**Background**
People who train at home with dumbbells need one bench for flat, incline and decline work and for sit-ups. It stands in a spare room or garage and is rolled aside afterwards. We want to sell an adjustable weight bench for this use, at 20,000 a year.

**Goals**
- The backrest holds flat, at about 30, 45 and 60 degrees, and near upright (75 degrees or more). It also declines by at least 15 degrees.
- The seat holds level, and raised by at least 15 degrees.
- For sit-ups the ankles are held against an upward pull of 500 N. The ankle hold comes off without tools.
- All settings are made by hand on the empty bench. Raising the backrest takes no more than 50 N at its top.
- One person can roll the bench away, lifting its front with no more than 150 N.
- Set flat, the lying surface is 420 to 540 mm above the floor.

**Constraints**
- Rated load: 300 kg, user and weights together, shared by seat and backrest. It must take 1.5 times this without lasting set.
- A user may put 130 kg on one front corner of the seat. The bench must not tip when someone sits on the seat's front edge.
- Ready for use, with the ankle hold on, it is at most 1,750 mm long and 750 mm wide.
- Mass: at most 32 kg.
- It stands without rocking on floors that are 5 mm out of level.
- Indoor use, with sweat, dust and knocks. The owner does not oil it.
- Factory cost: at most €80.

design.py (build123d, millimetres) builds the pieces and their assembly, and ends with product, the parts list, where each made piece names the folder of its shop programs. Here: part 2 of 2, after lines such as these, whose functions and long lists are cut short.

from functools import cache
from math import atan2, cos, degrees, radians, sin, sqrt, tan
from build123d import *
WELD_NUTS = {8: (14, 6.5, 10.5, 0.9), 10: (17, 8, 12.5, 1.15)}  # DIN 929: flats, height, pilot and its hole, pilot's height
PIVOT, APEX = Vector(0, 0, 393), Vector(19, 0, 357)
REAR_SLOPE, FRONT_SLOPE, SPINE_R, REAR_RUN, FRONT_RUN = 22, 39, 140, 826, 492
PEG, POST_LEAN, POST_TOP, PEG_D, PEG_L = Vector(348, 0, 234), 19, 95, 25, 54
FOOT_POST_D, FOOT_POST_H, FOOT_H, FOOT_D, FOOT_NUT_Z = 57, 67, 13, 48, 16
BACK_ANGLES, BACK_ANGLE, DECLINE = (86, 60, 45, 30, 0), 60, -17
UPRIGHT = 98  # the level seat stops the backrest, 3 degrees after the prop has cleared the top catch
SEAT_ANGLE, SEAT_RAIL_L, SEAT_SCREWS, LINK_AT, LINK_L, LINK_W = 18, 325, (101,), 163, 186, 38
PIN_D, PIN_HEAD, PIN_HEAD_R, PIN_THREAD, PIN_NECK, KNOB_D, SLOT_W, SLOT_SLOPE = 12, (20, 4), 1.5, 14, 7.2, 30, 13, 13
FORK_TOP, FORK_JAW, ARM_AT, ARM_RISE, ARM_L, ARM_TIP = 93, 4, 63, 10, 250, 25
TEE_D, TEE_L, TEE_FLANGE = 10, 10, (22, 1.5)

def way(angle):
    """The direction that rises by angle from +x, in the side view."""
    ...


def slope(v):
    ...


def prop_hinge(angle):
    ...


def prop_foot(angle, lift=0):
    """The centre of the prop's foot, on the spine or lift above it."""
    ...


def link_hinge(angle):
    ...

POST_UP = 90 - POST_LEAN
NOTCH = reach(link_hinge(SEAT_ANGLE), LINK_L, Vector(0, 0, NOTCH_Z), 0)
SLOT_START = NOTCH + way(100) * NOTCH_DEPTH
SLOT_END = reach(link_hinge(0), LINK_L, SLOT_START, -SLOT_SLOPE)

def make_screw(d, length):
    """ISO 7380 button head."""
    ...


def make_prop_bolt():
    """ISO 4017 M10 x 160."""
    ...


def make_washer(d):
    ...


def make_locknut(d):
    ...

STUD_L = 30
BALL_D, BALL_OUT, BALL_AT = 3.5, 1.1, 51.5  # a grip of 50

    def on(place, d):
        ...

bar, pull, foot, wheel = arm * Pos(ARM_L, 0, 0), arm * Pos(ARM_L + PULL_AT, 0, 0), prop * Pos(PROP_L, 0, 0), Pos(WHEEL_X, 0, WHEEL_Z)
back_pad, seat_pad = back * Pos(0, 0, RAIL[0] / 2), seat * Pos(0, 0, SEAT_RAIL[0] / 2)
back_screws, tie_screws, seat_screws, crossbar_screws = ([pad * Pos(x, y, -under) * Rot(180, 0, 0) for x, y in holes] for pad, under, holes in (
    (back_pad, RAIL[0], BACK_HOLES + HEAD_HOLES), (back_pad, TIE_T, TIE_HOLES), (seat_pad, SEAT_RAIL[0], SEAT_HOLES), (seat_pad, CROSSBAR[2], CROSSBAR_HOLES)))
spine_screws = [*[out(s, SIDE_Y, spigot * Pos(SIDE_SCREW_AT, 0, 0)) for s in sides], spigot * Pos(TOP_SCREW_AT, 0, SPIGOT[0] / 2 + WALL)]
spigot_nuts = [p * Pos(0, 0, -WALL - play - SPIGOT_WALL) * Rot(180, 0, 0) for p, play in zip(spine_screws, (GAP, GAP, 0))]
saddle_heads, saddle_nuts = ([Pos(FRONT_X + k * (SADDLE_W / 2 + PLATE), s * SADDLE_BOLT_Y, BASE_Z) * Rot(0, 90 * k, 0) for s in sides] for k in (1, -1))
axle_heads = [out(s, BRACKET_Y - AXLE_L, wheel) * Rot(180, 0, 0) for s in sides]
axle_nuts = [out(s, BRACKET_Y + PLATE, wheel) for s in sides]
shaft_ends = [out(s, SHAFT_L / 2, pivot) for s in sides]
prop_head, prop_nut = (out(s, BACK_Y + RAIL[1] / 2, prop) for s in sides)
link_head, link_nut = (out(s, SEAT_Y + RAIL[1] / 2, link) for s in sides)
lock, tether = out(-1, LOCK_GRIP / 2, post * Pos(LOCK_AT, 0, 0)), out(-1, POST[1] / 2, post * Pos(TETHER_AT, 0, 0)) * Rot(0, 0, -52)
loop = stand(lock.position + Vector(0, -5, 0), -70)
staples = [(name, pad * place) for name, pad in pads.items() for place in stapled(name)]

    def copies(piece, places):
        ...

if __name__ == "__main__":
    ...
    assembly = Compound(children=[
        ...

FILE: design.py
        *copies(make_screw(8, 40), [on(p, 8) for p in axle_heads]),  # Axle bolt
        on(link_head, 8) * make_screw(8, 90),  # Link bolt
        *copies(make_locknut(8), [on(p, 8) for p in [*saddle_nuts, *axle_nuts, link_nut]]),  # Locknut M8
        *copies(make_washer(8), [*back_screws, *tie_screws, *seat_screws, *crossbar_screws, *saddle_heads, *saddle_nuts, *axle_heads, *axle_nuts, link_head, link_nut]),  # Washer M8
        *copies(make_washer("wide 8"), spine_screws),  # Wide washer M8
        *copies(make_screw(10, 20), [on(p, 10) for p in shaft_ends]),  # Pivot screw, thread lock
        on(prop_head, 10) * make_prop_bolt(),  # Prop bolt
        on(prop_nut, 10) * make_locknut(10),  # Locknut M10
        *copies(make_washer(10), [*shaft_ends, prop_head, prop_nut]),  # Washer M10
    ])

    def each(name, *numbers):
        return [f"{name}-{n}" for n in numbers]

    def made(finish, material, *names):
        return {n: {"folder": n.lower().replace(" ", "_"), "material": material, "finish": finish} for n in names}

    def joined(how, one, *others):
        return [[one, other, how] for other in others]

    def put(source, travel, *names):
        """Each copy in turn, from a direction or from an angle in the side view."""
        return [{"put": [n], "from": source if isinstance(source, tuple) else way(source), "travel": travel} for n in names]

    def pair(travel, left, right, inward=False):
        return put(RIGHT if inward else LEFT, travel, *left) + put(LEFT if inward else RIGHT, travel, *right)

    def group(name, first, *steps):
        return {"group": name, "steps": [{"put": [first]}, *steps]}

    def prop_turn(angle, lift=0):
        return slope(prop_foot(BACK_ANGLE) - prop_hinge(BACK_ANGLE)) + BACK_ANGLE - slope(prop_foot(angle, lift) - prop_hinge(angle)) - angle

    def recline(angle, lift, seconds):
        return {"move": {"back": angle - BACK_ANGLE, "prop": prop_turn(angle, lift)}, "seconds": seconds}

    def base(n):
        return put(90, 80, f"Foot post-{n}") + put(-90, 20, f"@foot nut {n}")

    def shoe(n):
        return put(90, 20, f"Foot cap-{n}") + put(-90, 40, f"Foot-{n}")

    def pad(name, *fillers):
        return group(name, f"{name} board-1", *put(UP[name], 20, *TEE_NUTS[name]), *put(UP[name], 40, f"{name} foam-1"), *put(UP[name] + 180, 30, *fillers),
                     *put(UP[name], 110, "@sewn cover" if name == "Seat" else f"{name} cover-1"), {"put": STAPLES[name], "from": way(UP[name] + 180), "travel": 10}, *put(UP[name] + 180, 30, f"{name} backing-1"))

    def coiled_tether():
        """From the ferrule round the pin's neck and back, through twelve coils, to the eye on the post."""
        neck = [(19, 1, 180), (0, 4.1, 180), (-4.1, 0, 270), (0, -4.1, 0), (19, -1, 0), (29, 0, 0)]
        points = [["lock pin", (loop * Pos(x, 0, z)).position, way(a - 70)] for x, z, a in neck]
        core = Edge.make_three_point_arc(*[PEG + Vector(x, -28, z) for x, z in ((48, 24), (47, 7), (32, -5))])
        for k in range(49):
            along, turn = core % (k / 48), radians(90 * k)
            u, v = Vector(Y), along.cross(Vector(Y))
            points.append(["frame", core @ (k / 48) + (v * cos(turn) + u * sin(turn)) * 4.5, (u * cos(turn) - v * sin(turn) + along * 0.1).normalized()])
        return [*points, ["frame", (tether * Pos(20, 0, 2.5)).position, way(199)]]

    LEFT, RIGHT, Y = (0, -1, 0), (0, 1, 0), (0, 1, 0)
    UP = {"Back": 90 - BACK_ANGLE, "Head": 90 - BACK_ANGLE, "Seat": 90 + SEAT_ANGLE}
    SILVER, DARK, MILD, STRONG = "#c3c8ca paint", "#4b4e52 paint", "mild steel S235", "structural steel S355"
    STAPLES = {p: [f"Staple-{n}" for n, (name, _) in enumerate(staples, 1) if name == p.lower()] for p in UP}
    SIX, FIVE, FOUR = range(1, 7), range(1, 6), range(1, 5)
    TEE_NUTS = {"Back": each("Tee nut", *SIX), "Head": each("Tee nut", 7, 8, 9, 10), "Seat": each("Tee nut", 11, 12, 13, 14)}
    FOLDED = slope(prop_foot(BACK_ANGLE) - prop_hinge(BACK_ANGLE)) + 180 + BACK_ANGLE
    SWING_CENTRE = (NOTCH + SLOT_START) / 2 + way(10) * 100
    UNLATCH, TRAVEL = (NOTCH - SWING_CENTRE).get_angle(SLOT_START - SWING_CENTRE), (SLOT_END - SLOT_START).length
    LEVEL = {"pin.turn": UNLATCH, "pin.slide": TRAVEL}

    product = {
        "name": "Adjustable weight bench",
        "yearly": 20000,
        "pieces": {
            # The catches and the fork are folded at one thickness, so their strip is the cold-forming grade S355MC (EN 10149-2)
            **made(SILVER, STRONG, "Spine", "Guide", "Post", "Prop", "Left catch", "Right catch"),
            **made(SILVER, MILD, "Gusset", "Peg", "Handle", "Saddle", "Prop hub", "Prop foot", "Link", "Link sleeve"),
            **made(DARK, STRONG, "Rear stabilizer", "Front stabilizer", "Back rail", "Seat rail", "Tie plate", "Arm", "Fork", "Wheel bracket"),
            **made(DARK, MILD, "Spigot", "Foot post", "Nut plate", "Back hub", "Seat hub", "Crossbar", "Decline stop", "Roller bar", "Pull bar"),
            **made("zinc steel", MILD, "Axle", "Prop spacer", "Link spacer", "Back sleeve", "Seat sleeve", "Saddle sleeve"),
            **made("zinc steel", "steel C45", "Pivot shaft"),
            **made("blackened steel", "cold-heading steel C10C", "Slot pin"),
            **made("bronze", "sintered bronze", "Bush"),
            **made("#3c3e44 plastic", "TPE", "Post plug", "Peg plug", "Foot cap", "Prop plug", "Back plug", "Arm plug", "Roller cap"),
            **made("#3c3e44 plastic", "PA6", "Wheel"),
            **made("black foam", "foam", "Roller"),
            **made("#e6dcb4 foam", "foam", "Back foam", "Head foam", "Seat foam", "Nose foam"),
            **made("plywood", "plywood", "Back board", "Head board", "Seat board"),
            **made("#1d1e22 leather", "leather", "Back cover", "Seat cover", "Nose cover"),  # all covers are PU leather
            **made("#d8201c leather", "leather", "Head cover"),
            **made("black fabric", "fabric", "Back backing", "Head backing", "Seat backing"),
            "Staple": {"bought": "upholstery staple 10 x 8", "finish": "zinc steel", "material": "steel", "grams": 0.1},

            **{n: {"bought": b, "finish": "blackened steel"} for n, b in {
                "Back screw": "ISO7380 M8x55", "Tie screw": "ISO7380 M8x16", "Seat screw": "ISO7380 M8x50", "Crossbar screw": "ISO7380 M8x25", "Spine screw": "ISO7380 M8x16", "Saddle bolt": "ISO7380 M8x70",
                "Axle bolt": "ISO7380 M8x40", "Link bolt": "ISO7380 M8x90", "Pivot screw, thread lock": "ISO7380 M10x20", "Prop bolt": "ISO4017 M10x160",
                "Locknut M8": "ISO7040 M8", "Locknut M10": "ISO7040 M10", "Washer M8": "ISO7089 M8", "Tether screw": "TAPPING 4.2x9.5"}.items()},
            **{n: {"bought": b, "finish": "blackened steel", "material": "steel", "grams": grams} for n, b, grams in (
                ("Wide washer M8", "washer ISO 7093 M8", 6), ("Washer M10", "washer BS 4320 form C M10", 6))},
            **{f"Weld nut M{d}": {"bought": f"weld nut DIN 929 M{d}", "finish": "steel", "material": "steel", "grams": grams,
                                  "threads": [{"male": False, "d": d, "pitch": pitch, "from": [0, 0, -WELD_NUTS[d][3]], "to": [0, 0, WELD_NUTS[d][1] - WELD_NUTS[d][3]]}]} for d, pitch, grams in ((8, 1.25, 5), (10, 1.5, 10))},
            "Tee nut": {"bought": "pronged T-nut M8 x 10", "finish": "zinc steel", "material": "steel", "grams": 6, "threads": [{"male": False, "d": 8, "pitch": 1.25, "from": [0, 0, TEE_FLANGE[1]], "to": [0, 0, -TEE_L]}]},
            # A nylon strip in the stud's thread keeps each foot where it is set. They are drawn screwed right in; their levelling (20 in front, 10 at the rear) has no joint
            "Foot": {"bought": "self-locking levelling foot 48 x M10 x 30, nylon strip in the thread", "finish": "black plastic", "material": "steel and PA6", "grams": 45,
                     "threads": [{"male": True, "d": 10, "pitch": 1.5, "from": [0, 0, FOOT_NUT_Z], "to": [0, 0, FOOT_NUT_Z + STUD_L]}]},
            "Knob": {"bought": "ball knob 30 x M8", "finish": "black plastic", "material": "bakelite", "grams": 18, "threads": [{"male": False, "d": 8, "pitch": 1.25, "from": [0, 0, 2], "to": [0, 0, PIN_THREAD + 3]}]},
            **{n: {"bought": "ball lock pin 8 x 50 with push button", "finish": "chrome", "material": "steel", "grams": g} for n, g in (("Lock pin", 30), ("Lock ball", 0.1))},
            "Ferrule": {"bought": "crimp sleeve of the coiled tether", "finish": "aluminium", "material": "aluminium", "grams": 1},

            "Tether eye": {"bought": "crimp eye M4 of the coiled tether", "finish": "blackened steel", "material": "steel", "grams": 2},
        },
        "bodies": {
            "frame": ["Spine-1"],
            "back": [*[c for n in ("Back rail", "Back hub", "Decline stop", "Back plug") for c in each(n, 1, 2)], *each("Bush", 1, 2, 7, 8), "Prop spacer-1", "Prop bolt-1", "Locknut M10-1", *each("Washer M10", 3, 4),
                     *[f"{p} {n}-1" for p in ("Back", "Head") for n in ("board", "foam", "cover", "backing")], *STAPLES["Back"], *STAPLES["Head"],
                     *TEE_NUTS["Back"], *TEE_NUTS["Head"], *each("Back sleeve", *SIX), *each("Back screw", *SIX), "Tie plate-1", *each("Tie screw", *FOUR), *each("Washer M8", *range(1, 11))],
            "prop": ["Prop-1", "Prop hub-1", "Prop foot-1", *each("Prop plug", 1, 2), *each("Bush", 5, 6)],
            "seat": [*each("Seat rail", 1, 2), "Seat hub-1", "Crossbar-1", *each("Bush", 3, 4), "Link spacer-1", "Link bolt-1", "Locknut M8-5", *each("Washer M8", 11, 12, 13, 14, 23, 24),
                     *[f"Seat {n}-1" for n in ("board", "foam", "cover", "backing")], "Nose cover-1", *STAPLES["Seat"], *TEE_NUTS["Seat"],
                     *[c for n in ("Nose foam", "Seat sleeve", "Seat screw", "Crossbar screw") for c in each(n, 1, 2)]],
            "link": [*each("Link", 1, 2), "Link sleeve-1"],
            "pin": ["Slot pin-1", "Knob-1"],
            "left wheel": ["Wheel-1"],
            "right wheel": ["Wheel-2"],
            "lock pin": ["Lock pin-1", "Ferrule-1"],  # the ferrule hangs on the tether's loop round the pin
            "lock ball": ["Lock ball-1"],
            "lower lock ball": ["Lock ball-2"],
            "brace": ["Fork-1", "Arm-1", "Arm plug-1", "Pull bar-1", *each("Peg plug", 3, 4), "Roller bar-1", *each("Roller", 1, 2), *each("Roller cap", 1, 2)],
        },
        "joins": [
            # MIG fillet welds
            *joined("weld", "Spine-1", *each("Gusset", 1, 2), *each("Left catch", *FIVE), *each("Right catch", *FIVE), "Guide-1", "Post-1", "Handle-1", "Saddle-1"),
            *joined("weld", "Post-1", "Guide-1", "Handle-1"),
            ["Post-1", "Peg-1", "weld"],  # a 2 mm fillet round the peg's lower third at each wall, below the fork's jaws
            *joined("weld", "Rear stabilizer-1", "Spigot-1", *each("Foot post", 1, 2), *each("Wheel bracket", 1, 2)),
            *joined("weld", "Front stabilizer-1", *each("Foot post", 3, 4)),
            *[[f"Foot post-{n}", f"Nut plate-{n}", "weld"] for n in FOUR],
            *[j for n in (1, 2) for j in joined("weld", f"Back rail-{n}", f"Back hub-{n}", f"Decline stop-{n}")],
            *joined("weld", "Prop-1", "Prop hub-1", "Prop foot-1"),
            *joined("weld", "Seat hub-1", *each("Seat rail", 1, 2)),
            *joined("weld", "Crossbar-1", *each("Seat rail", 1, 2)),  # at the rails' sides and underneath; the pad lies on top
            *joined("weld", "Link sleeve-1", *each("Link", 1, 2)),
            *joined("weld", "Arm-1", "Fork-1", "Roller bar-1", "Pull bar-1"),
            # Projection welds
            *joined("weld", "Spigot-1", *each("Weld nut M8", 1, 2, 3)), *[[f"Nut plate-{n}", f"Weld nut M10-{n}", "weld"] for n in FOUR],
            # Bushes, plugs and rollers
            *[j for h, a, b in (("Back hub-1", 1, 7), ("Back hub-2", 2, 8), ("Seat hub-1", 3, 4), ("Prop hub-1", 5, 6)) for j in joined("press", h, *each("Bush", a, b))],
            *[[f"Foot post-{n}", f"Foot cap-{n}", "press"] for n in FOUR],
            *[[f"Back rail-{n}", f"Back plug-{n}", "press"] for n in (1, 2)],
            *joined("press", "Post-1", "Post plug-1"), *joined("press", "Peg-1", *each("Peg plug", 1, 2)),
            *joined("press", "Prop foot-1", *each("Prop plug", 1, 2)), *joined("press", "Arm-1", "Arm plug-1"),
            *joined("press", "Roller bar-1", *each("Roller", 1, 2), *each("Roller cap", 1, 2)), *joined("press", "Pull bar-1", *each("Peg plug", 3, 4)),
            # Pads
            ["Seat cover-1", "Nose cover-1", "sew"],
            *[j for p in UP for j in joined("press", f"{p} board-1", *TEE_NUTS[p])],
            *[j for p in UP for j in joined("glue", f"{p} board-1", f"{p} foam-1", f"{p} backing-1")], *joined("glue", "Seat board-1", *each("Nose foam", 1, 2)),
        ],
        "joints": [
            # The backrest rests in any of five pairs of catches, and a hand holds it between them; holds_by names the drawn one
            {"name": "back", "type": "hinge", "on": "frame", "moves": "back", "at": PIVOT, "axis": Y, "range": [DECLINE - BACK_ANGLE, UPRIGHT - BACK_ANGLE],
             "after": {"prop": FOLDED, **LEVEL}, "holds_by": ["Prop foot-1", "Left catch-2"]},
            # The prop hangs by its weight until its foot lies on the spine, and is lifted over the catches by hand
            {"name": "prop", "type": "hinge", "on": "back", "moves": "prop", "at": prop_hinge(BACK_ANGLE), "axis": Y, "range": [prop_turn(UPRIGHT), FOLDED],
             "after": {"back": UPRIGHT - BACK_ANGLE, **LEVEL}, "holds_by": ["Prop foot-1", "Spine-1"]},
            # Seat and link don't turn all round: the pin's slot lets the seat go from level to 5 degrees past the drawn setting
            {"name": "seat", "type": "hinge", "on": "frame", "moves": "seat", "at": PIVOT, "axis": LEFT},
            {"name": "link", "type": "hinge", "on": "seat", "moves": "link", "at": link_hinge(SEAT_ANGLE), "axis": LEFT},
            {"name": "pin", "type": "turn-slide", "on": "frame", "moves": "pin", "at": SWING_CENTRE, "axis": way(-SLOT_SLOPE), "about": Y,
             "range": {"turn": [0, UNLATCH], "slide": [0, TRAVEL]}, "after": {"pin.turn": UNLATCH}, "holds_by": ["Slot pin-1", "Guide-1"]},
            *[{"name": n, "type": "hinge", "on": "frame", "moves": n, "at": wheel.position, "axis": Y} for n in ("left wheel", "right wheel")],
            {"name": "lock pin", "type": "slide", "on": "frame", "moves": "lock pin", "at": lock.position, "axis": LEFT, "range": [0, 60], "comes_out": True,
             "after": {"lock ball": BALL_OUT, "lower lock ball": BALL_OUT}, "holds_by": ["Lock ball-1", "Fork-1"]},
            # A spindle inside the bought pin locks the balls out until its button is pressed; it isn't drawn
            *[{"name": n, "type": "slide", "on": "lock pin", "moves": n, "at": lock.position, "axis": way(POST_UP + turn), "range": [0, BALL_OUT]}
              for n, turn in (("lock ball", 180), ("lower lock ball", 0))],
            {"name": "brace", "type": "slide", "on": "frame", "moves": "brace", "at": PEG, "axis": way(POST_UP), "range": [0, 105], "after": {"lock pin": 60}, "comes_out": True, "lifts_off": True},
        ],
        "loops": [{"between": ["link", "pin"], "at": NOTCH, "axis": Y}],
        "stops": [{"joint": "back", "at": DECLINE - BACK_ANGLE, "between": ["Decline stop-1", "Left catch-3"]},
                  {"joint": "prop", "at": prop_turn(UPRIGHT), "between": ["Prop foot-1", "Spine-1"]},
                  {"joint": "pin.slide", "at": TRAVEL, "between": ["Slot pin-1", "Guide-1"]}],
        "cables": [{"d": 2, "finish": "black plastic", "through": coiled_tether()}],
        "order": [  # each weldment is powder coated before its bushes, plugs and feet go in; the tether comes crimped in one piece
            group("frame", "Spine-1", *pair(30, ["Gusset-1", *each("Left catch", *FIVE)], ["Gusset-2", *each("Right catch", *FIVE)]),
                  *put(POST_UP, 30, "Post-1"), *put(90, 100, "Guide-1"), *put(15, 40, "Handle-1"), *put(-45, 50, "Saddle-1"),
                  *put(LEFT, 60, "Peg-1"), *put(POST_UP, 20, "Post plug-1"), *pair(20, ["Peg plug-1"], ["Peg plug-2"])),
            *[group(f"foot nut {n}", f"Nut plate-{n}", *put(-90, 20, f"Weld nut M10-{n}")) for n in FOUR],
            group("spigot", "Spigot-1", *[{"put": [f"Weld nut M8-{n}"], "path": [p.z_axis.direction * 2, way(REAR_SLOPE) * 55]} for n, p in enumerate(spigot_nuts, 1)]),
            group("rear base", "Rear stabilizer-1", *put(REAR_SLOPE, 30, "@spigot"), *base(1), *base(2), *put(180, 30, *each("Wheel bracket", 1, 2)), *shoe(1), *shoe(2),
                  *pair(45, ["Axle-1", "Wheel-1", "Washer M8-19", "Axle bolt-1"], ["Axle-2", "Wheel-2", "Washer M8-20", "Axle bolt-2"], inward=True),
                  *pair(20, ["Washer M8-21", "Locknut M8-3"], ["Washer M8-22", "Locknut M8-4"])),
            group("front base", "Front stabilizer-1", *base(3), *base(4), *shoe(3), *shoe(4), *put(0, 50, *each("Saddle sleeve", 1, 2))),
            group("seat carrier", "Seat hub-1", *put(SEAT_ANGLE, 20, *each("Seat rail", 1, 2), "Crossbar-1"), *pair(20, ["Bush-3"], ["Bush-4"])),
            group("left rail", "Back rail-1", *put(-BACK_ANGLE, 20, "Back hub-1"), *put(RIGHT, 20, "Decline stop-1", "Bush-7"), *put(LEFT, 20, "Bush-1"), *put(180 - BACK_ANGLE, 20, "Back plug-1")),
            group("right rail", "Back rail-2", *put(-BACK_ANGLE, 20, "Back hub-2"), *put(LEFT, 20, "Decline stop-2", "Bush-8"), *put(RIGHT, 20, "Bush-2"), *put(180 - BACK_ANGLE, 20, "Back plug-2")),
            group("prop", "Prop-1", *put(78, 20, "Prop hub-1"), *put(258, 20, "Prop foot-1"), *pair(20, ["Bush-5", "Prop plug-1"], ["Bush-6", "Prop plug-2"])),
            group("link", "Link sleeve-1", *pair(20, ["Link-1"], ["Link-2"])),
            group("brace", "Fork-1", *put(ARM_RISE, 20, "Arm-1"), *put(LEFT, 210, "Roller bar-1"), *put(LEFT, 140, "Pull bar-1"), *put(ARM_RISE, 20, "Arm plug-1"), *pair(20, ["Peg plug-3"], ["Peg plug-4"]), *pair(180, ["Roller-1", "Roller cap-1"], ["Roller-2", "Roller cap-2"])),
            group("sewn cover", "Seat cover-1", *put(UP["Seat"] + 180, 20, "Nose cover-1")),
            pad("Back"), pad("Head"), pad("Seat", *each("Nose foam", 1, 2)),
            {"put": ["@frame"]},
            *put(180 + REAR_SLOPE, 100, "@rear base"),
            *pair(25, ["Wide washer M8-1", "Spine screw-1"], ["Wide washer M8-2", "Spine screw-2"]), *put(90 + REAR_SLOPE, 25, "Wide washer M8-3", "Spine screw-3"),
            *put(-90, 50, "@front base"),
            *put(0, 80, *each("Washer M8", 15, 16), *each("Saddle bolt", 1, 2)), *put(180, 25, *each("Washer M8", 17, 18), *each("Locknut M8", 1, 2)),
            *put(90, 60, "@seat carrier"), *put(LEFT, 130, "Pivot shaft-1"),
            *pair(40, ["@left rail", "Washer M10-1", "Pivot screw, thread lock-1"], ["@right rail", "Washer M10-2", "Pivot screw, thread lock-2"]),
            *put(78, 480, "@prop"), *put(LEFT, 170, "Prop spacer-1", "Washer M10-3", "Prop bolt-1"), *put(RIGHT, 25, "Washer M10-4", "Locknut M10-1"),
            *put(113, 230, "@link"), *put(LEFT, 100, "Link spacer-1", "Washer M8-23", "Link bolt-1"), *put(RIGHT, 20, "Washer M8-24", "Locknut M8-5"),
            *put(RIGHT, 60, "Slot pin-1"), *put(LEFT, 20, "Knob-1"),
            *put(UP["Back"], 30, "@Head"), *put(90, 60, "@Back"), *put(UP["Back"] + 180, 60, *each("Back sleeve", *SIX), *each("Washer M8", *SIX), *each("Back screw", *SIX)),
            *put(UP["Back"] + 180, 60, "Tie plate-1", *each("Washer M8", 7, 8, 9, 10), *each("Tie screw", *FOUR)),
            *put(60, 60, "@Seat"), *put(UP["Seat"] + 180, 52, *each("Seat sleeve", 1, 2), *each("Washer M8", 11, 12, 13, 14), *each("Seat screw", 1, 2), *each("Crossbar screw", 1, 2)),
            *put(POST_UP, 105, "@brace"), {"put": ["Lock pin-1", *each("Lock ball", 1, 2)], "from": LEFT, "travel": 60}, *put(LEFT, 20, "Ferrule-1", "Tether eye-1", "Tether screw-1"),
        ],
        "show": [
            recline(68, 1, 0.5), recline(68, 70, 0.5), recline(35, 70, 1), recline(35, 1, 0.4), recline(30, 0, 0.4),
            {"move": {"pin.turn": UNLATCH, "pin.slide": 0}, "seconds": 0.4}, {"move": LEVEL, "seconds": 1},
            recline(36, 1, 0.3), recline(36, 70, 0.3), recline(6, 70, 0.8), recline(6, 1, 0.3), recline(0, 0, 0.4),
        ],
        "carries": [{"on": ["Seat cover-1"], "newtons": 1765}, {"on": ["Back cover-1"], "newtons": 1175}],  # 300 kg in all, as it is shared at the drawn setting
        "spec": {"size": [None, 660, None], "grams": 28100,
                 "loads": [{"on": "Seat cover-1", "newtons": 1275, "way": [0, 0, -1], "at": (seat_pad * Pos(350, -110, 72)).position}]},  # 130 kg on a front corner
    }
